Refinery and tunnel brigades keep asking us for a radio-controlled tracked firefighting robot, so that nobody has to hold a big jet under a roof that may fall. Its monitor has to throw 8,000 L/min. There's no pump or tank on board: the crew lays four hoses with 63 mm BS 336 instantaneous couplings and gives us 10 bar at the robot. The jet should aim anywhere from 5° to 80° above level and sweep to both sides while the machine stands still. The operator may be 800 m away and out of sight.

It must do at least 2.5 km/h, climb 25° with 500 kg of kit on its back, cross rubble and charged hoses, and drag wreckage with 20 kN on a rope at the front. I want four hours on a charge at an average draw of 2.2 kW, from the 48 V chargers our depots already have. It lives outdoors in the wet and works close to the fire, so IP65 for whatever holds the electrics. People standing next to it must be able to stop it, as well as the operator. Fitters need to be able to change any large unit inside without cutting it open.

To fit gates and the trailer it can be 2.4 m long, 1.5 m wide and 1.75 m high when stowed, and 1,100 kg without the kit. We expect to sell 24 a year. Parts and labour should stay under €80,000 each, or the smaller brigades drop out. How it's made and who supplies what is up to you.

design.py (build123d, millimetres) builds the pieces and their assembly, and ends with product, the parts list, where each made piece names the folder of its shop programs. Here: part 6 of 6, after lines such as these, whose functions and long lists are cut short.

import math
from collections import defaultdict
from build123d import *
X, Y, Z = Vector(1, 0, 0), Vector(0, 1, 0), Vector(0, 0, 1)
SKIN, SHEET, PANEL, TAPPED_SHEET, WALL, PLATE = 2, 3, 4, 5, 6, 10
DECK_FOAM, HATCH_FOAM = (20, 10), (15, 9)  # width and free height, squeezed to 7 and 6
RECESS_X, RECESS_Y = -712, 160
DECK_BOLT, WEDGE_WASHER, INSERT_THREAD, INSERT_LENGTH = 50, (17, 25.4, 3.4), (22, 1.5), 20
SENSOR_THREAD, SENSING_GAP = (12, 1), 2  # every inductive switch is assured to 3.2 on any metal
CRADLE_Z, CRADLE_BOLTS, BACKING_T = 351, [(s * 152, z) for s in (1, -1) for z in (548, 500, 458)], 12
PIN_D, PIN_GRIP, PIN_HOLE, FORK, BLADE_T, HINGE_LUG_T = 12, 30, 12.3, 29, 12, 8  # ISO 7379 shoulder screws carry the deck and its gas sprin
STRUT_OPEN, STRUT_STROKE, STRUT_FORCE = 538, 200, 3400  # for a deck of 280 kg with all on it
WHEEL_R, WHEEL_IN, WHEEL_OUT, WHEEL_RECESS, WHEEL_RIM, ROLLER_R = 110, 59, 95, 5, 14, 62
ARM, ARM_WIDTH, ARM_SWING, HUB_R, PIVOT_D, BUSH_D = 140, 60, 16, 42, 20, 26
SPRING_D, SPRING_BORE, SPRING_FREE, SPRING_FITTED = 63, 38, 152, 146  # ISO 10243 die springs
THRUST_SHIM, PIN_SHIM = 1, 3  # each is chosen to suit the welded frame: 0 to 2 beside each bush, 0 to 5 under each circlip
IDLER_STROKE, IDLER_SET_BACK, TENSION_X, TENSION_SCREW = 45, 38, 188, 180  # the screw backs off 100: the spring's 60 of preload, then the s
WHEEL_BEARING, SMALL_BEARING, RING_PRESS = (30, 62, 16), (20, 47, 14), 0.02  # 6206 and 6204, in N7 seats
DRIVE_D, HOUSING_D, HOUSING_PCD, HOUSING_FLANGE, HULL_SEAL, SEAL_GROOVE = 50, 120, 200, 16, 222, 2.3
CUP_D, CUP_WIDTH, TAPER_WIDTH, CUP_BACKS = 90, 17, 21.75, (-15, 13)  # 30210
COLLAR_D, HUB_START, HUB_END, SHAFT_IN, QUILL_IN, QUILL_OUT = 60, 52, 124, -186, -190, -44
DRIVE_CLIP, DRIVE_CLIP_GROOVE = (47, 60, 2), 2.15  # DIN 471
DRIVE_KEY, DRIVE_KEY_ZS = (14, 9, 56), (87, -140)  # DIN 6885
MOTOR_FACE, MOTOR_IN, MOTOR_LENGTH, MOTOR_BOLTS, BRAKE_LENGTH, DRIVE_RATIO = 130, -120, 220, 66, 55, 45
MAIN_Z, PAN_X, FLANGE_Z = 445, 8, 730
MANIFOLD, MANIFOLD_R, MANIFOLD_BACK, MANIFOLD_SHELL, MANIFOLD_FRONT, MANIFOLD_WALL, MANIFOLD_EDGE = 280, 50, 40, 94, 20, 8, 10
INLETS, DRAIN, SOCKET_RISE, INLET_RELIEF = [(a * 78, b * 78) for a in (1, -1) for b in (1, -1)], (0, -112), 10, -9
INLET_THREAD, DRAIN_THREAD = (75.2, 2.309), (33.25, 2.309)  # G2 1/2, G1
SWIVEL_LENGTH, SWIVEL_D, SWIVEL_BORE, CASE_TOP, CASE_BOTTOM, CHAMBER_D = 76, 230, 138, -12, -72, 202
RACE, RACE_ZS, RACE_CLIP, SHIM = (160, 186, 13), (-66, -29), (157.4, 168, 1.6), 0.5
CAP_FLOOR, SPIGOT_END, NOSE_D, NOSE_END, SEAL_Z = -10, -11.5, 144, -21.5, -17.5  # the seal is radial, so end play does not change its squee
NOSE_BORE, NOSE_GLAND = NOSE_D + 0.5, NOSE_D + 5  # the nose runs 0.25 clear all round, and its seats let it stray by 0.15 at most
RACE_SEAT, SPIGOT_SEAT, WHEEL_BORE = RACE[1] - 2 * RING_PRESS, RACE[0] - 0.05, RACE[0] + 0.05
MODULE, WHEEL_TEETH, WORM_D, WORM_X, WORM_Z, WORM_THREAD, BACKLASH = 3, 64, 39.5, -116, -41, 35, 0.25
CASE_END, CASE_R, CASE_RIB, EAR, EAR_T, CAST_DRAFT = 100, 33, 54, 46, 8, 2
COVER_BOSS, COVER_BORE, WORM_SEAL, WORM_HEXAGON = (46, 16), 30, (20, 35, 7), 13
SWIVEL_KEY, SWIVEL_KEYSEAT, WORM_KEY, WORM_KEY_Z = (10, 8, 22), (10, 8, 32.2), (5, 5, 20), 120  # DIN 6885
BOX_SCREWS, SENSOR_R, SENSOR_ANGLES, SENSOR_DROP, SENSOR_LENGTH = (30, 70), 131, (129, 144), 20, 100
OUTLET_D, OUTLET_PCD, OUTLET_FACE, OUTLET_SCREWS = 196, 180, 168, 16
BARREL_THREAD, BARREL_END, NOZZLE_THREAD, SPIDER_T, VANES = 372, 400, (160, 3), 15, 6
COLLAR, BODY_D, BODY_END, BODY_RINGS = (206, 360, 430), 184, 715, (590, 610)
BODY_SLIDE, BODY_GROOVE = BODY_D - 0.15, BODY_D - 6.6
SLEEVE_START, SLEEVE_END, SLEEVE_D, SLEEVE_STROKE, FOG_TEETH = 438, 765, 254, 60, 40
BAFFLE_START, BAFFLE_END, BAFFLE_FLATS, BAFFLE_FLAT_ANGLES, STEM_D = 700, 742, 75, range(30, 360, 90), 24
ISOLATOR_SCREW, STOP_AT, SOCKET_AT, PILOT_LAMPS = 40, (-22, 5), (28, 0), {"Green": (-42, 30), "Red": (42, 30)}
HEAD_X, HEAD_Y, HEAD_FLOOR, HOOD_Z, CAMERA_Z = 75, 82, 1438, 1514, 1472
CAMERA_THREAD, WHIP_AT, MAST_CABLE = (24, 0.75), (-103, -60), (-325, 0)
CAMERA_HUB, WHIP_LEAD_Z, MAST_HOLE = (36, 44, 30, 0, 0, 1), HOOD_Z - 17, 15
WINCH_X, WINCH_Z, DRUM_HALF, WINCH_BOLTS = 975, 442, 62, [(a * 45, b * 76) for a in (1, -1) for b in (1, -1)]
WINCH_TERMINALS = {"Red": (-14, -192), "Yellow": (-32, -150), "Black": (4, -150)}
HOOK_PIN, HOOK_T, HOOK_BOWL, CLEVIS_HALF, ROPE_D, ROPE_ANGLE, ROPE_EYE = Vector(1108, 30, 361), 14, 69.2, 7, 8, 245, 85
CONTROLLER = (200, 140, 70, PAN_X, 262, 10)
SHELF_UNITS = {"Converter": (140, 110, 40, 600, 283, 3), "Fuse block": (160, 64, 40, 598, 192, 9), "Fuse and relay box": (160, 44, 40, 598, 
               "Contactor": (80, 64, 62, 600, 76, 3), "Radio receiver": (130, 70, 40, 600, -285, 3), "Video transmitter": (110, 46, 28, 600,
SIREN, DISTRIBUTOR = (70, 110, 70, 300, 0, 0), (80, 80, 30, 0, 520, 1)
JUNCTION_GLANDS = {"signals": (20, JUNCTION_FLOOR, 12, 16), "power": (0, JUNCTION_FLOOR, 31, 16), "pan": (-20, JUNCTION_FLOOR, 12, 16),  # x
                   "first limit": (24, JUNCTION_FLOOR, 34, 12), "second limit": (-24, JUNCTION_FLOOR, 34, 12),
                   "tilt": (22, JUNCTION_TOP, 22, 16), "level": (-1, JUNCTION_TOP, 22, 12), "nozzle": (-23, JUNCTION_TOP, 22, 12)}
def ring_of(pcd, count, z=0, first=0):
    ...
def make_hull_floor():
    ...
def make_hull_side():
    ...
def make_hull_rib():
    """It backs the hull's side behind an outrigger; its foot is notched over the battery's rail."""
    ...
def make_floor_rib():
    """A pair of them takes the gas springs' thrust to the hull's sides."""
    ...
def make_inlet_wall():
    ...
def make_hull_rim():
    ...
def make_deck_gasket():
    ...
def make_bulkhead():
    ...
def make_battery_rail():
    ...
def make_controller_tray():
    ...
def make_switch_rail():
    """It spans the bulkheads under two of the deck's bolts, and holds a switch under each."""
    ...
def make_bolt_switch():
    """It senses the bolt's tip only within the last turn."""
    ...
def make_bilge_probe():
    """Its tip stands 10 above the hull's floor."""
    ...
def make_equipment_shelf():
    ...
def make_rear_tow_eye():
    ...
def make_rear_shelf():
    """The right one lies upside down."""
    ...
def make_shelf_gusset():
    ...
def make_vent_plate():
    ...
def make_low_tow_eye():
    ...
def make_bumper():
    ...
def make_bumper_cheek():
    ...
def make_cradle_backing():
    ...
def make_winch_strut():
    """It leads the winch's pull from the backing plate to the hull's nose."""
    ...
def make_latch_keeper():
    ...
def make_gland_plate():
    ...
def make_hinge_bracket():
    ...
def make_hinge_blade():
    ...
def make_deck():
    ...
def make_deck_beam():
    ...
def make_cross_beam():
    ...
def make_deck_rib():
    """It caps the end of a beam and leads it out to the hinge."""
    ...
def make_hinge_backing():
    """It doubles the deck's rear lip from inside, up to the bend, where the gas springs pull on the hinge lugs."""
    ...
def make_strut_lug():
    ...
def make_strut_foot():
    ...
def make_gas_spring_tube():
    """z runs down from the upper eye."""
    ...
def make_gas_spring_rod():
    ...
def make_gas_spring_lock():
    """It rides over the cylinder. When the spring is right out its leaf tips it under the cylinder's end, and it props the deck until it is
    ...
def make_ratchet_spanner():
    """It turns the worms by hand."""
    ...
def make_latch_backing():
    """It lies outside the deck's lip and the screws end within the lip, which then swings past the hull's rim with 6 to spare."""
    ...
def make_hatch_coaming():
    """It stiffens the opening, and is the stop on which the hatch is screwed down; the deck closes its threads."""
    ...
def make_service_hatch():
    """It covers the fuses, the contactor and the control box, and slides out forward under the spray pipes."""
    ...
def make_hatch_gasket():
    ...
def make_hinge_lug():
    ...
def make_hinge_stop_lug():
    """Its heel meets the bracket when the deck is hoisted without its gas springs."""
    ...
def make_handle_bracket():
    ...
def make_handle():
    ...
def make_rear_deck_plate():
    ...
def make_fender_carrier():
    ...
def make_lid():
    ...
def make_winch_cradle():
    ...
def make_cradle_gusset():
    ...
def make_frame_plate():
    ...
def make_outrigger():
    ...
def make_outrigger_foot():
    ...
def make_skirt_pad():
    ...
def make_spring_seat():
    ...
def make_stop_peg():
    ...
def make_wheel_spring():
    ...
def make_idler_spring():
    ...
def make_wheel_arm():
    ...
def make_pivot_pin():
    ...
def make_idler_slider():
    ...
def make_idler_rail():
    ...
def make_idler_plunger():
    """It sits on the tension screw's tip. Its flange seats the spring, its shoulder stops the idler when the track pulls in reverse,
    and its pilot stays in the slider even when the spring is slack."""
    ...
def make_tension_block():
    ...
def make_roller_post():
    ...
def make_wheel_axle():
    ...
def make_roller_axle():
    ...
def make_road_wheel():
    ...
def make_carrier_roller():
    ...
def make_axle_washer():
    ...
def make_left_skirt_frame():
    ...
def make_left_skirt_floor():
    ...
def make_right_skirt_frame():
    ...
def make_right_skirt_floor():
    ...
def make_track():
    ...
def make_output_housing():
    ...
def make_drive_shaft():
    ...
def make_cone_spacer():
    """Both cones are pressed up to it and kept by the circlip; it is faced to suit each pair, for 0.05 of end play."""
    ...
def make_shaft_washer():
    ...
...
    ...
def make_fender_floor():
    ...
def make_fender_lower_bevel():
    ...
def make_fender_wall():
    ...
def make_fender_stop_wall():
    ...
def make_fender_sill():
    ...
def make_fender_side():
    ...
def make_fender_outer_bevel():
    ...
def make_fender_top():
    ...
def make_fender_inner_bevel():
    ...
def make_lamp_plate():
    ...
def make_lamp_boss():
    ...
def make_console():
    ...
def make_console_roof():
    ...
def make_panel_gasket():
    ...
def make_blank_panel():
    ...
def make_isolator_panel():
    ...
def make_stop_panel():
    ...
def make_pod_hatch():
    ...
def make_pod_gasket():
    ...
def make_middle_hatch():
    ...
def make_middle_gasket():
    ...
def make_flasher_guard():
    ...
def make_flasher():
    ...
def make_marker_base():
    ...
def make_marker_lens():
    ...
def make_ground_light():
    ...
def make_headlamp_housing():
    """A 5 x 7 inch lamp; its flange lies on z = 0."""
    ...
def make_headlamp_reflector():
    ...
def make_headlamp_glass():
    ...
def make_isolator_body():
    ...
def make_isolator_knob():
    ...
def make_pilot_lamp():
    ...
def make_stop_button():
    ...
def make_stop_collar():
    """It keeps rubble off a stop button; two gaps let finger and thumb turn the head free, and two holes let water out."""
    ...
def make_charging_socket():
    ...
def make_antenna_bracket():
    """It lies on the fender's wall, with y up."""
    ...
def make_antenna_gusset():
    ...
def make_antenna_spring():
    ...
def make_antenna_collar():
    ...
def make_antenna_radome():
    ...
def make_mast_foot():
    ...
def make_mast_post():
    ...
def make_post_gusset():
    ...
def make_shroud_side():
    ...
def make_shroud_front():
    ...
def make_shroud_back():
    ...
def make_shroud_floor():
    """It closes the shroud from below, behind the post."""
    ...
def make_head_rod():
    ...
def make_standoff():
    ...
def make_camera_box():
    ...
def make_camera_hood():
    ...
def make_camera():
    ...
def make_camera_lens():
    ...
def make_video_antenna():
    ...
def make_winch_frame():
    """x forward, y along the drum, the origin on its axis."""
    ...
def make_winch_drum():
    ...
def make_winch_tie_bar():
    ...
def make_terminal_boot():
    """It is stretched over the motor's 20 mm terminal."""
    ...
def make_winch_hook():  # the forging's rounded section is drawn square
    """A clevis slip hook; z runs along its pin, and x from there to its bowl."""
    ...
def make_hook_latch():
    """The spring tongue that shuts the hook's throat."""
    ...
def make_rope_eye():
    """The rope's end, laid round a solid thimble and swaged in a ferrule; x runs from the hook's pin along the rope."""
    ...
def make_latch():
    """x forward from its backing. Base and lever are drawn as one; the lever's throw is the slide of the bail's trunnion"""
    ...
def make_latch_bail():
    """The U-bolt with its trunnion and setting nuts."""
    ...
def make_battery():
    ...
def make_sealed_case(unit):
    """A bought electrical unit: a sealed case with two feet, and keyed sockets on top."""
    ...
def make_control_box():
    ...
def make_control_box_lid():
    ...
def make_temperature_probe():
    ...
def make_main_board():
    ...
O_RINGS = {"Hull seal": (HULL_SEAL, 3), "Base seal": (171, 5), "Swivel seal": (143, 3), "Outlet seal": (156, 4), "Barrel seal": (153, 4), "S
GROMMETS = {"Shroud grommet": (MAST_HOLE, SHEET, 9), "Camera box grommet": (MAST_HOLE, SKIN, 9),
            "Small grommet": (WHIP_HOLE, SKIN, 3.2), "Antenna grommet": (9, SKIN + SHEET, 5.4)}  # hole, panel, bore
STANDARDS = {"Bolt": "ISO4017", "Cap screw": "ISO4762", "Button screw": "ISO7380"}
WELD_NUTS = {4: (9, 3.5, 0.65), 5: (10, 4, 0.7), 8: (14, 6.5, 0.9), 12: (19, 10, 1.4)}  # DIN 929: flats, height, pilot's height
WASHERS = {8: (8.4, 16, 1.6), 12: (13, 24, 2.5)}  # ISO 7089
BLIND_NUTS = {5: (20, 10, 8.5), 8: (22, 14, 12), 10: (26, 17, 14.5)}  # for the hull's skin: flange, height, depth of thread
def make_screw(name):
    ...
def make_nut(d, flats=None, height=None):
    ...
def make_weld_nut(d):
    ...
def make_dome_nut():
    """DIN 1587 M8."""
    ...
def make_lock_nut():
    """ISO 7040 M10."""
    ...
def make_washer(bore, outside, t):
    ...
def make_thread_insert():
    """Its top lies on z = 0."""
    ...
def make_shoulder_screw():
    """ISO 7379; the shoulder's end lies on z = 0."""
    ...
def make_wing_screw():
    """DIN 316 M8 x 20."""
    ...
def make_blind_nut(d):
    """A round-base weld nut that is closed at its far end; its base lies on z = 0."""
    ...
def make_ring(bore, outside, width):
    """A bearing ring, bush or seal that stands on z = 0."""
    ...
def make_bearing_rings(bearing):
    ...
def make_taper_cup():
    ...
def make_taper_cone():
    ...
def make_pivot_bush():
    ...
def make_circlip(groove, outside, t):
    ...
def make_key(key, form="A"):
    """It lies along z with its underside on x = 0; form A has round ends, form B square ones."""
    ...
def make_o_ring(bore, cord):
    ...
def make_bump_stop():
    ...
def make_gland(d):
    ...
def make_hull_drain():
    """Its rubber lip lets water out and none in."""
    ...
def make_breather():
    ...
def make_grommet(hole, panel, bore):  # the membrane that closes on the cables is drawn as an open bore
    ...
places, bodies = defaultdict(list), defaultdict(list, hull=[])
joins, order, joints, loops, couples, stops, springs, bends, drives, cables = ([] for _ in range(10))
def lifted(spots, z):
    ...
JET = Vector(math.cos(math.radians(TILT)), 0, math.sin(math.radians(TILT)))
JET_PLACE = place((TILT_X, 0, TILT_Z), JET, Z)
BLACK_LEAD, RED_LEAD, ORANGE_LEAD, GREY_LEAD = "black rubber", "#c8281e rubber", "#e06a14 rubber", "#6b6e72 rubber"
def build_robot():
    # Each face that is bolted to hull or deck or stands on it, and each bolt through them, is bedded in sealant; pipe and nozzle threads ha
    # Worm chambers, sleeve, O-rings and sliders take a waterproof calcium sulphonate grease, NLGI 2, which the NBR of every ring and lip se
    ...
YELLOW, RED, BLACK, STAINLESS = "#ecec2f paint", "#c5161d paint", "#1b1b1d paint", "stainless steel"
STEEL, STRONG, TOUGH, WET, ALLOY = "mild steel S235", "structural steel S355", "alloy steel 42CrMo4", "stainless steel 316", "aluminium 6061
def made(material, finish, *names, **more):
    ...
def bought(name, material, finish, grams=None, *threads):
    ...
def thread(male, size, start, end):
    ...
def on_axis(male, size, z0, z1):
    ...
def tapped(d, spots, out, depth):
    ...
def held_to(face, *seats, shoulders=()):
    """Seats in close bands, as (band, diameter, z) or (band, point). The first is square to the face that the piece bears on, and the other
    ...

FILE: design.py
def parts_list():
    reducer, motor = "helical-bevel reducer 45:1, 600 N m, hollow shaft 50 mm", "brushless motor 48 V 4 kW 3000 rpm 12.7 N m, with Hall sensors and thermistor"
    gearmotor = "planetary gear motor 24 V 150 W 31:1, 96 rpm 12 N m, hollow shaft 16 mm, with CAN driver and multi-turn encoder"
    actuator, winch = "linear actuator 24 V 1500 N 6 mm/s, stroke 60, with end switches and potentiometer", "winch 20 kN with motor 48 V 1.5 kW, planetary 170:1, load brake and relay box"
    lamp, antenna, marker = "LED headlamp 5 x 7 inch 24 V 45 W", "radio antenna 868 MHz on a spring base", "amber LED marker lamp 24 V 2 W"
    valve, isolator, camera = "drain valve G1 with cap", "battery isolator switch 48 V 300 A, IP67, with terminal cover", "sealed camera 24 V 2 W, M24 barrel"
    latch, spray, sprinkler = "over-centre toggle latch with U-bolt, 3 kN", "fan spray nozzle with 25 mm press socket", "open sprinkler with 25 mm press socket"
    taper, race = "single-row tapered roller bearing, ISO 355 3DB050 (30210)", "sealed slim crossed roller bearing 160 x 186 x 13"
    brake, gas_spring = "spring-applied brake 32 N m, 24 V 40 W, keyed hub 25, with hand release", f"gas spring 20/40 with eyes, side valve and locking tube, stroke {STRUT_STROKE}, length {STRUT_OPEN}, {STRUT_FORCE} N"
    bearings = {"6206": ("sealed ball bearing 6206-2RS C3, 30 x 62 x 16", 70, 130), "6204": ("sealed ball bearing 6204-2RS C3, 20 x 47 x 14", 37, 69),
                "7204": ("sealed angular contact ball bearing 7204 B-2RS, 20 x 47 x 14", 39, 71)}  # name, grams of the inner and the outer ring
    hook, alloy, plastic = "forged clevis slip hook 20 kN with spring latch", "aluminium A380", "black plastic"
    pieces = {
        **made(STRONG, YELLOW, "Hull side", "Hull rib", "Floor rib", "Deck", "Deck beam", "Cross beam", "Deck rib", "Strut lug", "Strut foot", "Hinge lug", "Hinge stop lug", "Hinge backing"),
        **made(STEEL, YELLOW, "Hull floor", "Winch strut", "Latch backing", "Hatch coaming", "Inlet wall", "Hull rim", "Bulkhead", "Battery rail", "Controller tray", "Switch rail", "Equipment shelf", "Rear tow eye",
               "Rear shelf", "Shelf gusset", "Vent plate", "Low tow eye", "Bumper", "Bumper cheek", "Cradle backing", "Latch keeper", "Stop collar", "Lid",
               "Left skirt frame", "Left skirt floor", "Right skirt frame", "Right skirt floor", "Fender floor", "Fender lower bevel", "Fender wall", "Fender stop wall", "Fender sill", "Fender side", "Fender outer bevel",
               "Fender top", "Fender inner bevel", "Lamp plate", "Lamp boss", "Console", "Console roof", "Blank panel", "Isolator panel", "Stop panel", "Pod hatch",
               "Middle hatch", "Shroud side", "Shroud front", "Shroud back", "Camera hood"),
        **made(STEEL, BLACK, "Gland plate", "Hinge bracket", "Hinge blade", "Handle bracket", "Handle", "Flasher guard", "Antenna bracket", "Antenna gusset", "Mast foot",
               "Mast post", "Post gusset", "Shroud floor", "Camera box"),
        **made(STRONG, BLACK, "Rear deck plate", "Fender carrier", "Winch cradle", "Cradle gusset", "Worm cover"),
        **made(STRONG, BLACK, "Frame plate", "Outrigger", "Outrigger foot", "Skirt pad", "Spring seat", "Stop peg", "Wheel arm", "Idler slider", "Idler rail", "Idler plunger", "Tension block",
               "Roller post", "Output housing", "Sprocket hub", "Sprocket star", "Inner sprocket disc", "Outer sprocket disc", "Sprocket stud"),
        **made(STEEL, "zinc steel", "Axle washer", "Shaft washer"),
        **made(TOUGH, "blackened steel", "Pivot pin", "Wheel axle", "Roller axle", "Drive shaft", "Cone spacer", "Worm"),
        **made("spring steel", BLACK, "Idler spring"),
        **made(ALLOY, "#26282c paint", "Road wheel", "Carrier roller"),
        **made("rubber EPDM", "black rubber", "Flange gasket", "Pod gasket", "Middle gasket", "Panel gasket"),
        **made(WET, YELLOW, "Main pipe", "Main stub", "Upstand", "Pedestal", "Monitor base", "Spray pipe", "Mast pipe"),
        **made(WET, RED, "Manifold back", "Manifold face", "Manifold shell", "Manifold front", "Chain eye", "Inlet socket", "Riser", "Riser gusset", "Limit dog", "Stop dog",
               "Stop block", "Sensor bracket", "Level fin",
               "Loop pipe", "Loop gusset", "Swivel spigot", "Swivel cap", "Outlet flange"),
        **made(WET, STAINLESS, "Spider", "Vane", "Head rod"),
        **made(WET, STAINLESS, "Baffle stem", threads=[on_axis(True, 16, BAFFLE_START + 4, BAFFLE_START + 24)]),
        **made("aluminium A356", RED, "Swivel housing"),
        **made("phosphor bronze", "bronze", "Worm wheel"),
        **made(ALLOY, RED, "Barrel", threads=[on_axis(True, NOZZLE_THREAD, BARREL_THREAD, BARREL_END)]),
        **made(ALLOY, BLACK, "Nozzle body", threads=[on_axis(False, NOZZLE_THREAD, BARREL_THREAD, BARREL_END - 2)]),
        **made(ALLOY, BLACK, "Baffle", threads=[on_axis(False, 16, BAFFLE_START, BAFFLE_START + 28)]),
        **made(ALLOY, BLACK, "Sleeve", "Rear clevis", "Front clevis"),
        **made(ALLOY, YELLOW, "Service hatch"),
        **made(ALLOY, "aluminium", "Control box", "Control box lid"),
        **made("FR4", "green plastic", "Main board"),
        **{name: bought("self-adhesive closed-cell foam strip {} x {}, EPDM".format(*size), "foam", "black rubber")
           for name, size in (("Deck gasket", DECK_FOAM), ("Hatch gasket", HATCH_FOAM))},
        "Track": bought("corded rubber track 230 x 59.4 x 68, with drive lugs", "rubber NR", "#3a3c40 rubber", 34000),
        **{f"{where} wheel spring": bought(f"die spring ISO 10243 {SPRING_D} x {SPRING_BORE} x {SPRING_FREE}, {duty} load, {rate} N/mm", "spring steel", BLACK, grams)
           for where, duty, rate, grams in (("Middle", "heavy", 269, 1350), ("End", "extra heavy", 458, 1650))},
        "Gas spring tube": bought(gas_spring, STEEL, BLACK, 1300), "Gas spring rod": bought(gas_spring, "steel C45", "chrome"), "Gas spring lock": bought(gas_spring, STEEL, RED),
        "Shoulder screw": bought(f"shoulder screw {PIN_D} x {PIN_GRIP}, M10, ISO 7379, 12.9, zinc flake", TOUGH, "zinc steel", None, on_axis(True, 10, 0, -16)),
        "Lock nut M10": {"bought": "ISO7040 M10", "finish": "zinc steel"},
        "Ratchet spanner": bought(f"ratchet ring spanner {WORM_HEXAGON} mm", TOUGH, "chrome"),
        "Wing screw": bought("wing screw M8 x 20, DIN 316", WET, STAINLESS, None, on_axis(True, 8, 0, -20)),
        "Dome nut": {"bought": "DIN1587 M8", "finish": STAINLESS},
        **{f"Washer M{d}": {"bought": f"ISO7089 M{d}", "finish": STAINLESS} for d in WASHERS},
        "Wedge washer": bought("wedge-locking washer pair M16, {} x {} x {}, DIN 25201".format(*WEDGE_WASHER), "steel C45", "zinc steel"),
        "Thread insert": bought(f"key-locking thread insert M16 in M22 x 1.5, {INSERT_LENGTH} long", "steel C45", "zinc steel", None,
                                on_axis(True, INSERT_THREAD, 0, -INSERT_LENGTH), on_axis(False, 16, 0, -INSERT_LENGTH)),
        "Bolt switch": bought("inductive proximity switch M12, 24 V, flush, 4 mm on all metals, IP68", "brass C360", "chrome", 40, on_axis(True, SENSOR_THREAD, 0, -10)),
        "Bilge probe": bought("optical water level switch M12, 24 V, IP68", "PA6", plastic, 20, on_axis(True, SENSOR_THREAD, 0, -10)),
        "Hull drain": bought("one-way drain plug M20 x 1.5", "brass C360", "brass", None, on_axis(True, (20, 1.5), 0, -WALL)),
        "Reducer case": bought(reducer, "cast iron", "dark grey paint", 29000, *tapped(12, ring_of(HOUSING_PCD, 8, -WALL, 22.5), Z, 24),
                               *tapped(10, [(MOTOR_PLACE * Pos(p)).position for p in MOTOR_SCREWS], X, 22)),
        "Reducer quill": bought(reducer, TOUGH, "steel", 2200),
        "Reducer pinion": bought(reducer, "case-hardening steel 16MnCr5", "steel", 1000),
        "Motor stator": bought(motor, alloy, "dark grey paint", 16000, *tapped(8, [p + Z * MOTOR_LENGTH for p in BRAKE_SCREWS], Z, 18)),
        "Motor rotor": bought(motor, "steel C45", "steel", 7000),
        "Brake": bought(brake, STEEL, "blackened steel", 4000, *tapped(5, [p + Z * BRAKE_LENGTH for p in ENCODER_SCREWS], Z, 16)),
        "Brake rotor": bought(brake, STEEL, "steel", 450),
        "Encoder": bought("magnetic encoder 1024 lines, 5 V", alloy, plastic, 150),
        "Taper bearing cup": bought(taper, "bearing steel 100Cr6", "steel"),
        "Taper bearing cone": bought(taper, "bearing steel 100Cr6", "steel", 360),
        "Shaft seal": bought("rotary shaft seal 60 x 90 x 10, double lip", "rubber NBR", "black rubber"),
        "Worm seal": bought("rotary shaft seal {} x {} x {}, double lip".format(*WORM_SEAL), "rubber NBR", "black rubber"),
        **{f"Bearing {size} {ring} ring": bought(name, "bearing steel 100Cr6", "steel", grams)
           for size, (name, *masses) in bearings.items() for ring, grams in zip(("inner", "outer"), masses)},
        "Worm shim": bought(f"shim ring DIN 988 37 x 47 x {SHIM}", "spring steel", "steel"),
        "Cap shim": bought(f"peelable laminated shim ring 180 x 186 x {SHIM}", WET, STAINLESS),
        **{f"Swivel bearing {ring} ring": bought(race, "bearing steel 100Cr6", "steel") for ring in ("inner", "outer")},
        "Pivot bush": bought("flanged sintered bush 20 x 26 x 20, flange 32 x 3", "sintered bronze", "bronze"),
        "Thrust shim": bought(f"shim ring DIN 988 20 x 28 x {THRUST_SHIM}", "spring steel", "steel"),
        "Pin shim": bought(f"pack of shim rings DIN 988 20 x 28 x {PIN_SHIM}", "spring steel", "steel"),
        "Circlip 20": bought("shaft circlip DIN 471 20 x 1.2", "spring steel", "blackened steel"),
        "Circlip 50": bought("shaft circlip DIN 471 50 x 2", "spring steel", "blackened steel"),
        "Circlip 160": bought("light spiral retaining ring 160 x 1.6, for a groove of 157.4", "stainless spring steel 301", STAINLESS),
        **{f"{name} key": bought("parallel key DIN6885 {} {} x {} x {}".format(form, *key), "steel C45", "steel")
           for name, form, key in (("Drive", "A", DRIVE_KEY), ("Swivel", "B", SWIVEL_KEY), ("Worm", "A", WORM_KEY))},
        "Bump stop": bought("rubber bump stop 36 x 33, M10 stud", "rubber NR", "black rubber", 55, on_axis(True, 10, 0, -14)),
        **{name: bought(f"ORING {bore}x{cord}", "rubber NBR", "black rubber") for name, (bore, cord) in O_RINGS.items()},
        **{name: bought("butt-weld elbow 90 deg, 159 x 4.5, short radius", WET, finish) for name, finish in (("Elbow", RED), ("Main elbow", YELLOW))},
        **{name: bought("weld-on flange DN150 PN16, EN 1092-1", WET, finish) for name, finish in (("Monitor flange", RED), ("Main flange", YELLOW))},
        "Inlet coupling": bought("instantaneous male coupling 63 mm BS 336, G2 1/2, with non-return valve", "brass CW617N", "brass", None, on_axis(True, INLET_THREAD, 0, -24)),
        "Inlet cap": bought("push-on rubber blank cap for a 63 mm coupling", "rubber EPDM", plastic),
        "Drain valve": bought(valve, "brass CW617N", "brass", 800, on_axis(True, DRAIN_THREAD, 0, -15)),
        "Drain handwheel": bought(valve, alloy, RED),
        "Branch fitting": bought("weld-in compression fitting for 25 mm tube", WET, YELLOW),
        "Spray socket": bought(spray, WET, YELLOW), "Spray head": bought(spray, WET, "chrome"),
        "Sprinkler socket": bought(sprinkler, WET, YELLOW), "Sprinkler": bought(sprinkler, "brass CW617N", "chrome"),
        "Pipe clip": bought("saddle clip for 25 mm tube", "PA6", plastic),
        "Gearmotor case": bought(gearmotor, alloy, BLACK, 4200, thread(False, (16, 1.5), GEARMOTOR_GLAND, Vector(GEARMOTOR_GLAND) + Y * 10)),
        "Gearmotor shaft": bought(gearmotor, "steel C45", "steel"),
        "Actuator case": bought(actuator, alloy, BLACK, 900), "Actuator rod": bought(actuator, WET, "chrome"),
        "Junction box": bought("sealed junction box IP67 with terminals", alloy, "light grey paint", 300,
                               *[thread(False, (d, 1.5), (x, y, z), (x, y - math.copysign(10, y), z)) for x, y, z, d in JUNCTION_GLANDS.values()]),
        "Limit sensor": bought("inductive proximity switch M12, 24 V, long barrel, flush, 4 mm on all metals, IP68", "brass C360", "chrome", 70, on_axis(True, SENSOR_THREAD, 0, -PANEL - 10)),
        "Sensor spacer": bought(f"spacer sleeve 5.3 x 10 x {SENSOR_DROP}", WET, RED),
        "Level sensor": bought("inclination sensor 24 V, CAN, IP68", alloy, BLACK, 45),
        "Lean sensor": bought("two-axis inclination sensor 24 V, CAN, IP68", alloy, BLACK, 45),
        "Grease nipple": bought("grease nipple M6", STEEL, "blue plastic", None, on_axis(True, 6, 0, -6)),
        "Headlamp housing": bought(lamp, alloy, BLACK, 1100), "Headlamp reflector": bought(lamp, "PC", "chrome", 120), "Headlamp glass": bought(lamp, "PC", "clear"),
        "Marker base": bought(marker, "PC", plastic), "Marker lens": bought(marker, "PC", "#e8710f plastic"),
        "Flasher": bought("LED flasher 24 V 8 W, red and orange", "PC", "light grey plastic"),
        "Ground light": bought("LED ground light 24 V 9 W", alloy, BLACK, 160),
        "Isolator body": bought(isolator, "PA6-GF30 V0", plastic, 300), "Isolator knob": bought(isolator, "PA6", "#c8321e plastic"),
        "Emergency stop button": bought("emergency stop switch, latching mushroom head, M22, IP67, 2 NC", "PA6", "red plastic", 70, on_axis(True, (22, 1.5), 0, -14)),
        "Charging socket": bought("capped charging socket 22 mm, 58 V 30 A", "PA6", plastic, 50, on_axis(True, (22, 1.5), 0, -14)),
        **{f"{colour} pilot lamp": bought(f"LED pilot lamp 8 mm, 24 V, {colour.lower()}, IP67", "PC", f"{colour.lower()} plastic", None, on_axis(True, (8, 0.75), 0, -20)) for colour in PILOT_LAMPS},
        "Lamp nut": bought("hex lock nut M8x0.75", "brass C360", "brass", None, on_axis(False, (8, 0.75), 0, 2)),
        "Panel nut": bought("hex lock nut M22x1.5", "brass C360", "brass", None, on_axis(False, (22, 1.5), 0, 4)),
        "Antenna spring": bought(antenna, "spring steel", BLACK, 300, on_axis(True, 12, 0, -20)),
        "Antenna collar": bought(antenna, ALLOY, "chrome"), "Antenna radome": bought(antenna, "ASA", plastic, 220),
        "Camera": bought(camera, ALLOY, "chrome", None, on_axis(True, CAMERA_THREAD, 0, -22)), "Camera lens": bought(camera, "glass", plastic),
        "Standoff": bought("hexagon spacer M5 x 76, male and female", WET, STAINLESS, None, on_axis(True, 5, HEAD_FLOOR, HEAD_FLOOR - 10), on_axis(False, 5, HOOD_Z, HOOD_Z - 14)),
        "Video antenna": bought("video antenna 5.8 GHz", "ASA", plastic, 15, on_axis(True, 5, 0, -6)),
        "Winch frame": bought(winch, alloy, BLACK, 15000, *tapped(10, lifted(WINCH_BOLTS, CRADLE_Z - WINCH_Z), -Z, 26)),
        "Winch drum": bought(winch, STEEL, "zinc steel", 7000), "Winch tie bar": bought(winch, STEEL, "chrome"),
        **{f"{colour} terminal boot": bought(f"rubber terminal boot 20 mm, {colour.lower()}", "rubber EPDM", finish)
           for colour, finish in zip(WINCH_TERMINALS, (RED_LEAD, "#e0b020 rubber", BLACK_LEAD))},
        "Winch hook": bought(hook, TOUGH, "zinc steel"), "Hook latch": bought(hook, "stainless spring steel 301", STAINLESS) | {"flexible": True},
        "Rope eye": bought(f"solid thimble with swaged ferrule, on the winch's {ROPE_D} mm wire rope", STEEL, "zinc steel"),
        "Latch": bought(latch, STEEL, BLACK), "Latch bail": bought(latch, WET, STAINLESS),
        "Battery": bought("lithium iron phosphate battery 48 V 200 Ah in a steel case, with protection board and thermistor", STEEL, "dark grey paint", 130000),
        "Motor controller": bought("brushless motor controller 48 V, 200 A to the motor and 120 A from the battery, CAN, with precharge and brake output", alloy, "aluminium", 3200),
        "Converter": bought("DC-DC converter 48 V to 24 V 1200 W", alloy, "aluminium", 1900),
        "Fuse block": bought("covered fuse block 80 V with six bolt-down fuses: 250 A, 125 A, 125 A, 80 A, 40 A, 25 A", "PA6-GF30 V0", plastic, 720),
        "Fuse and relay box": bought("sealed box 24 V with a 70 A relay and four blade fuses: 25 A, 20 A, 20 A, 3 A", "PA6-GF30 V0", plastic, 300),
        "Contactor": bought("contactor 400 A, coil 24 V", "PA6-GF30 V0", plastic, 550),
        "Radio receiver": bought("industrial radio receiver 24 V, CAN, 1000 m, with stop relay", alloy, "dark grey paint", 450),
        "Video transmitter": bought("video transmitter 24 V 8 W, six inputs", alloy, BLACK, 200),
        "Lamp distributor": bought("sealed distribution block 24 V, 14 fused outlets and one straight through", "PA6-GF30 V0", plastic, 250),
        "Temperature probe": bought("screw-in temperature sensor NTC 10k, M5", WET, STAINLESS, None, on_axis(True, 5, 0, -12)),
        "Siren": bought("siren 24 V 30 W", "ASA", plastic, 600),
        **{f"Cable gland M{d}": bought(f"cable gland M{d} x 1.5, {kind}, IP68", material, finish, None, on_axis(True, (d, 1.5), 0, -9))
           for d, kind, material, finish in ((12, "brass", "brass C360", "brass"), (16, "brass", "brass C360", "brass"), (20, "nylon", "PA6", plastic), (25, "nylon", "PA6", plastic))},
        **{name: bought(f"rubber grommet for a {hole} mm hole, {panel} mm panel", "rubber EPDM", "black rubber") for name, (hole, panel, _) in GROMMETS.items()},
        **{f"Weld nut M{d}": bought(f"hexagon weld nut DIN 929 M{d}", STEEL, "steel", None, on_axis(False, d, 0, height)) for d, (_, height, _) in WELD_NUTS.items()},
        **{f"Blind nut M{d}": bought(f"closed-end weld nut M{d}, round base {flange}, {height} high", STEEL, "steel", None, on_axis(False, d, 0, depth))
           for d, (flange, height, depth) in BLIND_NUTS.items()},
        "Camera nut": bought("hex lock nut M24x0.75", "brass C360", "brass", None, on_axis(False, CAMERA_THREAD, 0, 4)),
        "Breather": bought("membrane vent plug M20 x 1.5, IP68", "PA6", plastic, None, on_axis(True, (20, 1.5), 0, -9)),
        "Camera hub": bought("camera hub and video switch 24 V, six inputs, with antenna feed", alloy, BLACK, 80),
    }
    for name in places:
        kind, _, size = name.split(",")[0].rpartition(" M")
        if kind in STANDARDS or kind == "Nut":
            pieces[name] = {"bought": f"{STANDARDS.get(kind, 'ISO4032')} M{size}", "finish": RED if name.endswith("painted") else STAINLESS}
    for name in (f"Bolt M16x{DECK_BOLT}", f"Bolt M20x{TENSION_SCREW}, thread lock"):  # class 8.8, for they are turned under load; the deck's are greased
        pieces[name] |= {"material": "steel C45", "finish": "zinc steel"}
    return pieces


def copies(name, shape):
    return [shape.moved(where) for where in places[name]]


if __name__ == "__main__":
    robot = build_robot()
    assembly = Compound(children=[
        *copies("Hull floor", make_hull_floor()),  # Hull floor
        *copies("Blind nut M10", make_blind_nut(10)),  # Blind nut M10
        *copies("Bulkhead", make_bulkhead()),  # Bulkhead
        *copies("Weld nut M12", make_weld_nut(12)),  # Weld nut M12
        *copies("Equipment shelf", make_equipment_shelf()),  # Equipment shelf
        *copies("Inlet wall", make_inlet_wall()),  # Inlet wall
        *copies("Floor rib", make_floor_rib()),  # Floor rib
        *copies("Battery rail", make_battery_rail()),  # Battery rail
        *copies("Controller tray", make_controller_tray()),  # Controller tray
        *copies("Switch rail", make_switch_rail()),  # Switch rail
        *copies("Bolt switch", make_bolt_switch()),  # Bolt switch
        *copies("Bilge probe", make_bilge_probe()),  # Bilge probe
        *copies("Hull side", make_hull_side()),  # Hull side
        *copies("Hull rib", make_hull_rib()),  # Hull rib
        *copies("Hull rim", make_hull_rim()),  # Hull rim
        *copies("Vent plate", make_vent_plate()),  # Vent plate
        *copies("Bumper", make_bumper()),  # Bumper
        *copies("Cradle backing", make_cradle_backing()),  # Cradle backing
        *copies("Winch strut", make_winch_strut()),  # Winch strut
        *copies("Latch keeper", make_latch_keeper()),  # Latch keeper
        *copies("Stop collar", make_stop_collar()),  # Stop collar
        *copies("Bumper cheek", make_bumper_cheek()),  # Bumper cheek
        *copies("Low tow eye", make_low_tow_eye()),  # Low tow eye
        *copies("Rear tow eye", make_rear_tow_eye()),  # Rear tow eye
        *copies("Rear shelf", make_rear_shelf()),  # Rear shelf
        *copies("Shelf gusset", make_shelf_gusset()),  # Shelf gusset
        *copies("Hull drain", make_hull_drain()),  # Hull drain
        *copies("Frame plate", make_frame_plate()),  # Frame plate
        *copies("Spring seat", make_spring_seat()),  # Spring seat
        *copies("Stop peg", make_stop_peg()),  # Stop peg
        *copies("Tension block", make_tension_block()),  # Tension block
        *copies("Idler rail", make_idler_rail()),  # Idler rail
        *copies("Roller post", make_roller_post()),  # Roller post
        *copies("Outrigger", make_outrigger()),  # Outrigger
        *copies("Outrigger foot", make_outrigger_foot()),  # Outrigger foot
        *copies("Skirt pad", make_skirt_pad()),  # Skirt pad
        *copies("Roller axle", make_roller_axle()),  # Roller axle
        *copies("Bearing 6204 inner ring", make_bearing_rings(SMALL_BEARING)[0]),  # Bearing 6204 inner ring
        *copies("Bearing 6204 outer ring", make_bearing_rings(SMALL_BEARING)[1]),  # Bearing 6204 outer ring
        *copies("Carrier roller", make_carrier_roller()),  # Carrier roller
        *copies("Axle washer", make_axle_washer()),  # Axle washer
        *copies("Idler plunger", make_idler_plunger()),  # Idler plunger
        *copies("Idler spring", make_idler_spring()),  # Idler spring
        *copies("Idler slider", make_idler_slider()),  # Idler slider
        *copies("Wheel axle", make_wheel_axle()),  # Wheel axle
        *copies("Bearing 6206 inner ring", make_bearing_rings(WHEEL_BEARING)[0]),  # Bearing 6206 inner ring
        *copies("Bearing 6206 outer ring", make_bearing_rings(WHEEL_BEARING)[1]),  # Bearing 6206 outer ring
        *copies("Road wheel", make_road_wheel()),  # Road wheel
        *copies("Middle wheel spring", make_wheel_spring()),  # Middle wheel spring
        *copies("End wheel spring", make_wheel_spring()),  # End wheel spring
        *copies("Wheel arm", make_wheel_arm()),  # Wheel arm
        *copies("Pivot bush", make_pivot_bush()),  # Pivot bush
        *copies("Bump stop", make_bump_stop()),  # Bump stop
        *copies("Pivot pin", make_pivot_pin()),  # Pivot pin
        *copies("Circlip 20", make_circlip(19, 26, 1.2)),  # Circlip 20
        *copies("Pin shim", make_washer(PIVOT_D, 28, PIN_SHIM)),  # Pin shim
        *copies("Thrust shim", make_washer(PIVOT_D, 28, THRUST_SHIM)),  # Thrust shim
        *copies("Reducer case", make_reducer_case()),  # Reducer case
        *copies("Reducer quill", make_reducer_quill()),  # Reducer quill
        *copies("Reducer pinion", make_reducer_pinion()),  # Reducer pinion
        *copies("Motor stator", make_motor_stator()),  # Motor stator
        *copies("Motor rotor", make_motor_rotor()),  # Motor rotor
        *copies("Brake", make_brake()),  # Brake
        *copies("Brake rotor", make_brake_rotor()),  # Brake rotor
        *copies("Encoder", make_encoder()),  # Encoder
        *copies("Output housing", make_output_housing()),  # Output housing
        *copies("Drive shaft", make_drive_shaft()),  # Drive shaft
        *copies("Taper bearing cup", make_taper_cup()),  # Taper bearing cup
        *copies("Taper bearing cone", make_taper_cone()),  # Taper bearing cone
        *copies("Cone spacer", make_cone_spacer()),  # Cone spacer
        *copies("Circlip 50", make_circlip(*DRIVE_CLIP)),  # Circlip 50
        *copies("Shaft seal", make_ring(COLLAR_D, CUP_D, 10)),  # Shaft seal
        *copies("Drive key", make_key(DRIVE_KEY)),  # Drive key
        *copies("Hull seal", make_o_ring(*O_RINGS["Hull seal"])),  # Hull seal
        *copies("Sprocket hub", make_sprocket_hub()),  # Sprocket hub
        *copies("Sprocket star", make_sprocket_star()),  # Sprocket star
        *copies("Inner sprocket disc", make_inner_sprocket_disc()),  # Inner sprocket disc
        *copies("Sprocket stud", make_sprocket_stud()),  # Sprocket stud
        *copies("Outer sprocket disc", make_outer_sprocket_disc()),  # Outer sprocket disc
        *copies("Shaft washer", make_shaft_washer()),  # Shaft washer
        *copies("Track", make_track()),  # Track
        *copies("Left skirt frame", make_left_skirt_frame()),  # Left skirt frame
        *copies("Left skirt floor", make_left_skirt_floor()),  # Left skirt floor
        *copies("Right skirt frame", make_right_skirt_frame()),  # Right skirt frame
        *copies("Right skirt floor", make_right_skirt_floor()),  # Right skirt floor
        *copies("Main pipe", make_main_pipe()),  # Main pipe
        *copies("Main flange", make_pipe_flange()),  # Main flange
        *copies("Main elbow", make_elbow()),  # Main elbow
        *copies("Main stub", make_main_stub()),  # Main stub
        *copies("Upstand", make_upstand()),  # Upstand
        *copies("Pedestal", make_pedestal()),  # Pedestal
        *copies("Thread insert", make_thread_insert()),  # Thread insert
        *copies("Wedge washer", make_washer(*WEDGE_WASHER)),  # Wedge washer
        *copies("Base seal", make_o_ring(*O_RINGS["Base seal"])),  # Base seal
        *copies("Monitor base", make_monitor_base()),  # Monitor base
        *copies("Branch fitting", make_branch_fitting()),  # Branch fitting
        *copies("Flange gasket", make_flange_gasket()),  # Flange gasket
        *copies("Manifold back", make_manifold_back()),  # Manifold back
        *copies("Manifold face", make_manifold_face()),  # Manifold face
        *copies("Manifold shell", make_manifold_shell()),  # Manifold shell
        *copies("Manifold front", make_manifold_front()),  # Manifold front
        *copies("Inlet socket", make_inlet_socket()),  # Inlet socket
        *copies("Inlet coupling", make_inlet_coupling()),  # Inlet coupling
        *copies("Inlet cap", make_inlet_cap()),  # Inlet cap
        *copies("Chain eye", make_chain_eye()),  # Chain eye
        *copies("Drain valve", make_drain_valve()),  # Drain valve
        *copies("Drain handwheel", make_drain_handwheel()),  # Drain handwheel
        *copies("Battery", make_battery()),  # Battery
        *copies("Motor controller", make_sealed_case(CONTROLLER)),  # Motor controller
        *copies("Converter", make_sealed_case(SHELF_UNITS["Converter"])),  # Converter
        *copies("Fuse block", make_sealed_case(SHELF_UNITS["Fuse block"])),  # Fuse block
        *copies("Fuse and relay box", make_sealed_case(SHELF_UNITS["Fuse and relay box"])),  # Fuse and relay box
        *copies("Contactor", make_sealed_case(SHELF_UNITS["Contactor"])),  # Contactor
        *copies("Radio receiver", make_sealed_case(SHELF_UNITS["Radio receiver"])),  # Radio receiver
        *copies("Video transmitter", make_sealed_case(SHELF_UNITS["Video transmitter"])),  # Video transmitter
        *copies("Temperature probe", make_temperature_probe()),  # Temperature probe
        *copies("Control box", make_control_box()),  # Control box
        *copies("Main board", make_main_board()),  # Main board
        *copies("Cable gland M16", make_gland(16)),  # Cable gland M16
        *copies("Cable gland M12", make_gland(12)),  # Cable gland M12
        *copies("Cable gland M20", make_gland(20)),  # Cable gland M20
        *copies("Cable gland M25", make_gland(25)),  # Cable gland M25
        *copies("Control box lid", make_control_box_lid()),  # Control box lid
        *copies("Gland plate", make_gland_plate()),  # Gland plate
        *copies("Hinge bracket", make_hinge_bracket()),  # Hinge bracket
        *copies("Hinge blade", make_hinge_blade()),  # Hinge blade
        *copies("Deck gasket", make_deck_gasket()),  # Deck gasket
        *copies("Deck", make_deck()),  # Deck
        *copies("Hinge lug", make_hinge_lug()),  # Hinge lug
        *copies("Hinge stop lug", make_hinge_stop_lug()),  # Hinge stop lug
        *copies("Hinge backing", make_hinge_backing()),  # Hinge backing
        *copies("Deck beam", make_deck_beam()),  # Deck beam
        *copies("Cross beam", make_cross_beam()),  # Cross beam
        *copies("Deck rib", make_deck_rib()),  # Deck rib
        *copies("Strut lug", make_strut_lug()),  # Strut lug
        *copies("Strut foot", make_strut_foot()),  # Strut foot
        *copies("Gas spring tube", make_gas_spring_tube()),  # Gas spring tube
        *copies("Gas spring rod", make_gas_spring_rod()),  # Gas spring rod
        *copies("Gas spring lock", make_gas_spring_lock()),  # Gas spring lock
        *copies("Shoulder screw", make_shoulder_screw()),  # Shoulder screw
        *copies("Lock nut M10", make_lock_nut()),  # Lock nut M10
        *copies("Ratchet spanner", make_ratchet_spanner()),  # Ratchet spanner
        *copies("Wing screw", make_wing_screw()),  # Wing screw
        *copies("Handle bracket", make_handle_bracket()),  # Handle bracket
        *copies("Handle", make_handle()),  # Handle
        *copies("Blind nut M8", make_blind_nut(8)),  # Blind nut M8
        *copies("Blind nut M5", make_blind_nut(5)),  # Blind nut M5
        *copies("Latch backing", make_latch_backing()),  # Latch backing
        *copies("Hatch coaming", make_hatch_coaming()),  # Hatch coaming
        *copies("Hatch gasket", make_hatch_gasket()),  # Hatch gasket
        *copies("Breather", make_breather()),  # Breather
        *copies("Latch", make_latch()),  # Latch
        *copies("Latch bail", make_latch_bail()),  # Latch bail
        *copies("Fender carrier", make_fender_carrier()),  # Fender carrier
        *copies("Weld nut M8", make_weld_nut(8)),  # Weld nut M8
        *copies("Rear deck plate", make_rear_deck_plate()),  # Rear deck plate
        *copies("Siren", make_sealed_case(SIREN)),  # Siren
        *copies("Service hatch", make_service_hatch()),  # Service hatch
        *copies("Mast foot", make_mast_foot()),  # Mast foot
        *copies("Mast post", make_mast_post()),  # Mast post
        *copies("Post gusset", make_post_gusset()),  # Post gusset
        *copies("Spray pipe", make_spray_pipe()),  # Spray pipe
        *copies("Spray socket", make_spray_socket()),  # Spray socket
        *copies("Spray head", make_spray_head()),  # Spray head
        *copies("Pipe clip", make_pipe_clip()),  # Pipe clip
        *copies("Mast pipe", make_mast_pipe()),  # Mast pipe
        *copies("Lid", make_lid()),  # Lid
        *copies("Fender floor", make_fender_floor()),  # Fender floor
        *copies("Weld nut M5", make_weld_nut(5)),  # Weld nut M5
        *copies("Fender lower bevel", make_fender_lower_bevel()),  # Fender lower bevel
        *copies("Fender wall", make_fender_wall()),  # Fender wall
        *copies("Fender stop wall", make_fender_stop_wall()),  # Fender stop wall

        *copies("Fender sill", make_fender_sill()),  # Fender sill
        *copies("Fender side", make_fender_side()),  # Fender side
        *copies("Weld nut M4", make_weld_nut(4)),  # Weld nut M4
        *copies("Fender outer bevel", make_fender_outer_bevel()),  # Fender outer bevel
        *copies("Fender top", make_fender_top()),  # Fender top
        *copies("Fender inner bevel", make_fender_inner_bevel()),  # Fender inner bevel
        *copies("Lamp plate", make_lamp_plate()),  # Lamp plate
        *copies("Lamp boss", make_lamp_boss()),  # Lamp boss
        *copies("Console", make_console()),  # Console
        *copies("Console roof", make_console_roof()),  # Console roof
        *copies("Lamp distributor", make_sealed_case(DISTRIBUTOR)),  # Lamp distributor
        *copies("Headlamp housing", make_headlamp_housing()),  # Headlamp housing
        *copies("Headlamp reflector", make_headlamp_reflector()),  # Headlamp reflector
        *copies("Headlamp glass", make_headlamp_glass()),  # Headlamp glass
        *copies("Marker base", make_marker_base()),  # Marker base
        *copies("Marker lens", make_marker_lens()),  # Marker lens
        *copies("Ground light", make_ground_light()),  # Ground light
        *copies("Flasher", make_flasher()),  # Flasher
        *copies("Flasher guard", make_flasher_guard()),  # Flasher guard
        *copies("Blank panel", make_blank_panel()),  # Blank panel
        *copies("Panel gasket", make_panel_gasket()),  # Panel gasket
        *copies("Stop panel", make_stop_panel()),  # Stop panel
        *copies("Emergency stop button", make_stop_button()),  # Emergency stop button
        *copies("Panel nut", make_nut(22, 27, 4)),  # Panel nut
        *copies("Charging socket", make_charging_socket()),  # Charging socket
        *copies("Pod hatch", make_pod_hatch()),  # Pod hatch
        *copies("Middle hatch", make_middle_hatch()),  # Middle hatch
        *copies("Pod gasket", make_pod_gasket()),  # Pod gasket
        *copies("Middle gasket", make_middle_gasket()),  # Middle gasket
        *copies("Antenna bracket", make_antenna_bracket()),  # Antenna bracket
        *copies("Antenna gusset", make_antenna_gusset()),  # Antenna gusset
        *copies("Antenna grommet", make_grommet(*GROMMETS["Antenna grommet"])),  # Antenna grommet
        *copies("Antenna spring", make_antenna_spring()),  # Antenna spring
        *copies("Antenna collar", make_antenna_collar()),  # Antenna collar
        *copies("Antenna radome", make_antenna_radome()),  # Antenna radome
        *copies("Isolator panel", make_isolator_panel()),  # Isolator panel
        *copies("Isolator body", make_isolator_body()),  # Isolator body
        *copies("Isolator knob", make_isolator_knob()),  # Isolator knob
        *copies("Green pilot lamp", make_pilot_lamp()),  # Green pilot lamp
        *copies("Red pilot lamp", make_pilot_lamp()),  # Red pilot lamp
        *copies("Lamp nut", make_nut(8, 10, 2)),  # Lamp nut
        *copies("Monitor flange", make_pipe_flange()),  # Monitor flange
        *copies("Riser", make_riser()),  # Riser
        *copies("Riser gusset", make_riser_gusset()),  # Riser gusset
        *copies("Limit dog", make_limit_dog()),  # Limit dog
        *copies("Stop dog", make_stop_dog()),  # Stop dog
        *copies("Stop block", make_stop_block()),  # Stop block
        *copies("Sensor spacer", make_washer(5.3, 10, SENSOR_DROP)),  # Sensor spacer
        *copies("Swivel spigot", make_swivel_spigot()),  # Swivel spigot
        *copies("Swivel housing", make_swivel_housing()),  # Swivel housing
        *copies("Swivel bearing inner ring", make_bearing_rings(RACE)[0]),  # Swivel bearing inner ring
        *copies("Swivel bearing outer ring", make_bearing_rings(RACE)[1]),  # Swivel bearing outer ring
        *copies("Swivel key", make_key(SWIVEL_KEY, "B")),  # Swivel key
        *copies("Worm wheel", make_worm_wheel()),  # Worm wheel
        *copies("Circlip 160", make_circlip(*RACE_CLIP)),  # Circlip 160
        *copies("Cap shim", make_washer(CAP_RELIEF, RACE[1] - 0.2, SHIM)),  # Cap shim
        *copies("Swivel seal", make_o_ring(*O_RINGS["Swivel seal"])),  # Swivel seal
        *copies("Worm", make_worm()),  # Worm
        *copies("Bearing 7204 inner ring", make_bearing_rings(SMALL_BEARING)[0]),  # Bearing 7204 inner ring
        *copies("Bearing 7204 outer ring", make_bearing_rings(SMALL_BEARING)[1]),  # Bearing 7204 outer ring
        *copies("Worm shim", make_washer(37, SMALL_BEARING[1] - 0.2, SHIM)),  # Worm shim
        *copies("Worm cover", make_worm_cover()),  # Worm cover
        *copies("Worm seal", make_ring(*WORM_SEAL)),  # Worm seal
        *copies("Worm key", make_key(WORM_KEY)),  # Worm key
        *copies("Gearmotor case", make_gearmotor_case()),  # Gearmotor case
        *copies("Gearmotor shaft", make_gearmotor_shaft()),  # Gearmotor shaft
        *copies("Grease nipple", make_grease_nipple()),  # Grease nipple
        *copies("Junction box", make_junction_box()),  # Junction box
        *copies("Sensor bracket", make_sensor_bracket()),  # Sensor bracket
        *copies("Limit sensor", make_limit_sensor()),  # Limit sensor
        *copies("Swivel cap", make_swivel_cap()),  # Swivel cap
        *copies("Elbow", make_elbow()),  # Elbow
        *copies("Loop pipe", make_loop_pipe()),  # Loop pipe
        *copies("Loop gusset", make_loop_gusset()),  # Loop gusset
        *copies("Outlet flange", make_outlet_flange()),  # Outlet flange
        *copies("Level fin", make_level_fin()),  # Level fin
        *copies("Level sensor", make_level_sensor()),  # Level sensor
        *copies("Lean sensor", make_level_sensor()),  # Lean sensor
        *copies("Barrel", make_barrel()),  # Barrel
        *copies("Spider", make_spider()),  # Spider
        *copies("Vane", make_vane()),  # Vane
        *copies("Baffle stem", make_baffle_stem()),  # Baffle stem
        *copies("Barrel seal", make_o_ring(*O_RINGS["Barrel seal"])),  # Barrel seal
        *copies("Nozzle body", make_nozzle_body()),  # Nozzle body
        *copies("Baffle", make_baffle()),  # Baffle
        *copies("Sleeve seal", make_o_ring(*O_RINGS["Sleeve seal"])),  # Sleeve seal
        *copies("Sleeve", make_sleeve()),  # Sleeve
        *copies("Rear clevis", make_rear_clevis()),  # Rear clevis
        *copies("Front clevis", make_front_clevis()),  # Front clevis
        *copies("Actuator case", make_actuator_case()),  # Actuator case
        *copies("Actuator rod", make_actuator_rod()),  # Actuator rod
        *copies("Outlet seal", make_o_ring(*O_RINGS["Outlet seal"])),  # Outlet seal
        *copies("Shroud front", make_shroud_front()),  # Shroud front
        *copies("Shroud back", make_shroud_back()),  # Shroud back
        *copies("Shroud side", make_shroud_side()),  # Shroud side
        *copies("Shroud floor", make_shroud_floor()),  # Shroud floor
        *copies("Shroud grommet", make_grommet(*GROMMETS["Shroud grommet"])),  # Shroud grommet
        *copies("Head rod", make_head_rod()),  # Head rod
        *copies("Sprinkler socket", make_spray_socket()),  # Sprinkler socket
        *copies("Sprinkler", make_sprinkler()),  # Sprinkler
        *copies("Camera box", make_camera_box()),  # Camera box
        *copies("Camera box grommet", make_grommet(*GROMMETS["Camera box grommet"])),  # Camera box grommet
        *copies("Small grommet", make_grommet(*GROMMETS["Small grommet"])),  # Small grommet
        *copies("Camera hub", make_sealed_case(CAMERA_HUB)),  # Camera hub
        *copies("Camera", make_camera()),  # Camera
        *copies("Camera lens", make_camera_lens()),  # Camera lens
        *copies("Camera nut", make_nut(CAMERA_THREAD[0], 28, 4)),  # Camera nut
        *copies("Standoff", make_standoff()),  # Standoff
        *copies("Camera hood", make_camera_hood()),  # Camera hood
        *copies("Video antenna", make_video_antenna()),  # Video antenna
        *copies("Winch cradle", make_winch_cradle()),  # Winch cradle
        *copies("Cradle gusset", make_cradle_gusset()),  # Cradle gusset
        *copies("Winch hook", make_winch_hook()),  # Winch hook
        *copies("Hook latch", make_hook_latch()),  # Hook latch
        *copies("Rope eye", make_rope_eye()),  # Rope eye
        *copies("Red terminal boot", make_terminal_boot()),  # Red terminal boot
        *copies("Yellow terminal boot", make_terminal_boot()),  # Yellow terminal boot
        *copies("Black terminal boot", make_terminal_boot()),  # Black terminal boot
        *copies("Winch frame", make_winch_frame()),  # Winch frame
        *copies("Winch drum", make_winch_drum()),  # Winch drum
        *copies("Winch tie bar", make_winch_tie_bar()),  # Winch tie bar
        *copies("Bolt M10x16, thread lock", make_screw("Bolt M10x16")),  # Bolt M10x16, thread lock
        *copies("Bolt M10x25, thread lock", make_screw("Bolt M10x25")),  # Bolt M10x25, thread lock
        *copies("Bolt M12x20, thread lock", make_screw("Bolt M12x20")),  # Bolt M12x20, thread lock
        *copies("Bolt M12x25, thread lock", make_screw("Bolt M12x25")),  # Bolt M12x25, thread lock
        *copies("Bolt M12x35, thread lock", make_screw("Bolt M12x35")),  # Bolt M12x35, thread lock
        *copies("Bolt M12x40, thread lock", make_screw("Bolt M12x40")),  # Bolt M12x40, thread lock
        *copies("Bolt M16x50", make_screw("Bolt M16x50")),  # Bolt M16x50
        *copies("Bolt M16x40, thread lock", make_screw("Bolt M16x40")),  # Bolt M16x40, thread lock
        *copies("Bolt M20x180, thread lock", make_screw("Bolt M20x180")),  # Bolt M20x180, thread lock
        *copies("Bolt M20x60, thread lock", make_screw("Bolt M20x60")),  # Bolt M20x60, thread lock
        *copies("Bolt M20x70, thread lock", make_screw("Bolt M20x70")),  # Bolt M20x70, thread lock
        *copies("Bolt M8x16, thread lock", make_screw("Bolt M8x16")),  # Bolt M8x16, thread lock
        *copies("Bolt M8x25, thread lock", make_screw("Bolt M8x25")),  # Bolt M8x25, thread lock
        *copies("Bolt M8x55, thread lock", make_screw("Bolt M8x55")),  # Bolt M8x55, thread lock
        *copies("Button screw M4x10, nylon patch", make_screw("Button screw M4x10")),  # Button screw M4x10, nylon patch
        *copies("Button screw M4x20, nylon patch", make_screw("Button screw M4x20")),  # Button screw M4x20, nylon patch
        *copies("Button screw M5x10, nylon patch", make_screw("Button screw M5x10")),  # Button screw M5x10, nylon patch
        *copies("Button screw M5x12, nylon patch", make_screw("Button screw M5x12")),  # Button screw M5x12, nylon patch
        *copies("Button screw M5x14, nylon patch", make_screw("Button screw M5x14")),  # Button screw M5x14, nylon patch
        *copies("Button screw M5x35, nylon patch", make_screw("Button screw M5x35")),  # Button screw M5x35, nylon patch
        *copies("Cap screw M10x25, thread lock", make_screw("Cap screw M10x25")),  # Cap screw M10x25, thread lock
        *copies("Cap screw M3x6, thread lock", make_screw("Cap screw M3x6")),  # Cap screw M3x6, thread lock
        *copies("Cap screw M6x20, thread lock", make_screw("Cap screw M6x20")),  # Cap screw M6x20, thread lock
        *copies("Cap screw M6x20, thread lock, painted", make_screw("Cap screw M6x20")),  # Cap screw M6x20, thread lock, painted
        *copies("Cap screw M6x30, thread lock, painted", make_screw("Cap screw M6x30")),  # Cap screw M6x30, thread lock, painted
        *copies("Cap screw M8x25, thread lock", make_screw("Cap screw M8x25")),  # Cap screw M8x25, thread lock
        *copies("Cap screw M8x70, thread lock", make_screw("Cap screw M8x70")),  # Cap screw M8x70, thread lock
        *copies("Nut M12", make_nut(12)),  # Nut M12
        *copies("Nut M20", make_nut(20)),  # Nut M20
        *copies("Nut M8", make_nut(8)),  # Nut M8
        *copies("Nut M6, painted", make_nut(6)),  # Nut M6, painted
        *copies("Dome nut", make_dome_nut()),  # Dome nut
        *copies("Washer M8", make_washer(*WASHERS[8])),  # Washer M8
        *copies("Washer M12", make_washer(*WASHERS[12])),  # Washer M12
    ])
    product = {
        "name": "tracked firefighting robot",
        "yearly": 24,
        "pieces": parts_list(),
        "bodies": bodies,
        "joins": joins,
        "joints": joints,
        "stops": stops,
        "loops": loops,
        "bends": bends,
        "couples": couples,
        "springs": springs,
        "drives": drives,
        "tools": [{"on": "Sleeve-1", "at": robot.point(JET_PLACE.position + JET * BODY_END), "payload_kg": 12}],  # the water in barrel and nozzle
        "carries": [{"on": ["Rear deck plate-1"], "newtons": 4900}],
        # Rails. 48 V: battery, 250 A fuse, 300 A isolator and contactor on 70 mm2; then 125 A and 35 mm2 to each motor controller (120 A at most), and 80 A
        # and 16 mm2 to the winch. The charging socket reaches the battery through 25 A. 24 V: the converter (40 A fuse, behind the isolator) feeds the fuse and
        # relay box: 20 A and 2.5 mm2 to each gearmotor through the relay, 3 A to video and cameras, and 25 A and 4 mm2 to the main board. The board's own
        # fuses part the lamps (2 x 10 A) and the outside leads of siren, winch relays and limit switches (5 A) from radio and stop loop (5 A).
        # Each controller feeds its motor and brake, and reads its encoder and thermistor. Its enable input runs through the switches under two of the deck's
        # bolts, so the robot does not drive until all four are home; it reports its bilge probe, and water in the hull drops the contactor. The main board drives the nozzle actuator,
        # lamps, siren, winch relays and both coils, reads the limit switches and the air, body and board temperatures, and talks over CAN
        # to receiver, controllers, gearmotors, inclination sensors and battery. The stop loop runs through the receiver's stop relay and all five stop buttons, and is the only
        # feed of the contactor's coil, the relay's coil and the nozzle's bridge: open, it cuts tracks, winch, pan, tilt and nozzle, and the brakes fall in.
        "cables": cables,
        "order": order,
        "show": [
            {"move": {"left sprocket": 360, "right sprocket": 360}, "seconds": 1.5, "steady": True},
            {"move": {"left sprocket": 180, "right sprocket": 540, "tilt": 35}, "seconds": 1.2},
            {"move": {"pan": 70, "sleeve": SLEEVE_STROKE}, "seconds": 1.5},
            {"move": {"pan": -30, "tilt": 60, "sleeve": 0}, "seconds": 1.8},
            {"move": {"pan": 0, "tilt": 0, "winch drum": 360}, "seconds": 1.2},
        ],
        "tolerances": {
            "Swivel spigot": held_to((0, 82, RACE_ZS[0]), ("h6", SPIGOT_SEAT, WORM_Z), ("H8", NOSE_BORE, SEAL_Z + 3.5), ("H9", NOSE_GLAND, SEAL_Z)),
            "Swivel housing": held_to((0, SWIVEL_D / 2 - 5, CASE_TOP), ("H7", RACE_SEAT, RACE_ZS[0] + RACE[2] / 2), ("H8", CHAMBER_D, CAP_PILOT_END),
                                      ("JS7", (WORM_X, CASE_END - 7, WORM_Z)), shoulders=[(0, RACE_SEAT / 2 - 2, RACE_ZS[0])]),  # the shoulder centres the wheel's throat on the worm
            "Swivel cap": held_to((0, SWIVEL_D / 2 - 5, CASE_TOP), ("H7", CAP_SEAT, CAP_PILOT_END), ("h8", NOSE_D, SEAL_Z), ("h8", CAP_PILOT, CASE_TOP - 4)),
            "Worm wheel": held_to((0, 83, WHEEL_HUB / 2), ("H7", (0, 0, 0))),
            "Outlet flange": held_to((0, OUTLET_PCD / 2, OUTLET_FACE), ("H9", OUTLET_RECESS[0], OUTLET_FACE - 3)),
            "Barrel": held_to((0, OUTLET_PCD / 2, OUTLET_FACE), ("h9", BARREL_PILOT, OUTLET_FACE - 1.5), ("h9", BARREL_GROOVE, BARREL_THREAD - 2.5)),
            "Nozzle body": held_to((0, 88, COLLAR[1]), ("h8", BODY_SLIDE, SLEEVE_START + 100), ("H9", BODY_MOUTH, BARREL_THREAD - 5), *[("h9", BODY_GROOVE, z) for z in BODY_RINGS]),
            "Sleeve": held_to((0, 96, SLEEVE_START), ("H8", BODY_D, BODY_RINGS[0])),
            **{name: held_to((0, bearing[0] / 2 + 3, ARM_WIDTH / 2), ("H7", (0, 0, WHEEL_IN))) for name, bearing in (("Road wheel", WHEEL_BEARING), ("Carrier roller", SMALL_BEARING))},
            "Sprocket hub": held_to((0, 33, HUB_START), ("H8", (0, 0, DRIVE_KEY_ZS[0]))),
            "Wheel arm": held_to((ARM / 2, 0, ARM_WIDTH / 2), ("H8", (0, 0, 0))),
        },
        "spec": {
            "grams": 1100000, "volts": 48, "watts": 2200, "run_hours": 4, "ip": 65, "use": "vehicle, outdoor, wet",
            "loads": [{"on": "Nozzle body-1", "newtons": 5000, "way": robot.direction(-JET)},
                      {"on": "Winch frame-1", "newtons": 20000, "way": robot.direction(X), "at": robot.point((WINCH_X, 0, WINCH_Z - 44))}],
            "flows": [{"of": "water", "bar": 10, "bore": 8, "in": robot.point((RECESS_X - MANIFOLD_BACK - MANIFOLD_SHELL - 40, INLETS[0][0], MAIN_Z + INLETS[0][1])),
                       "out": robot.point((JET_PLACE * Pos(45, 0, SLEEVE_END - 6)).position)}],
        },
    }
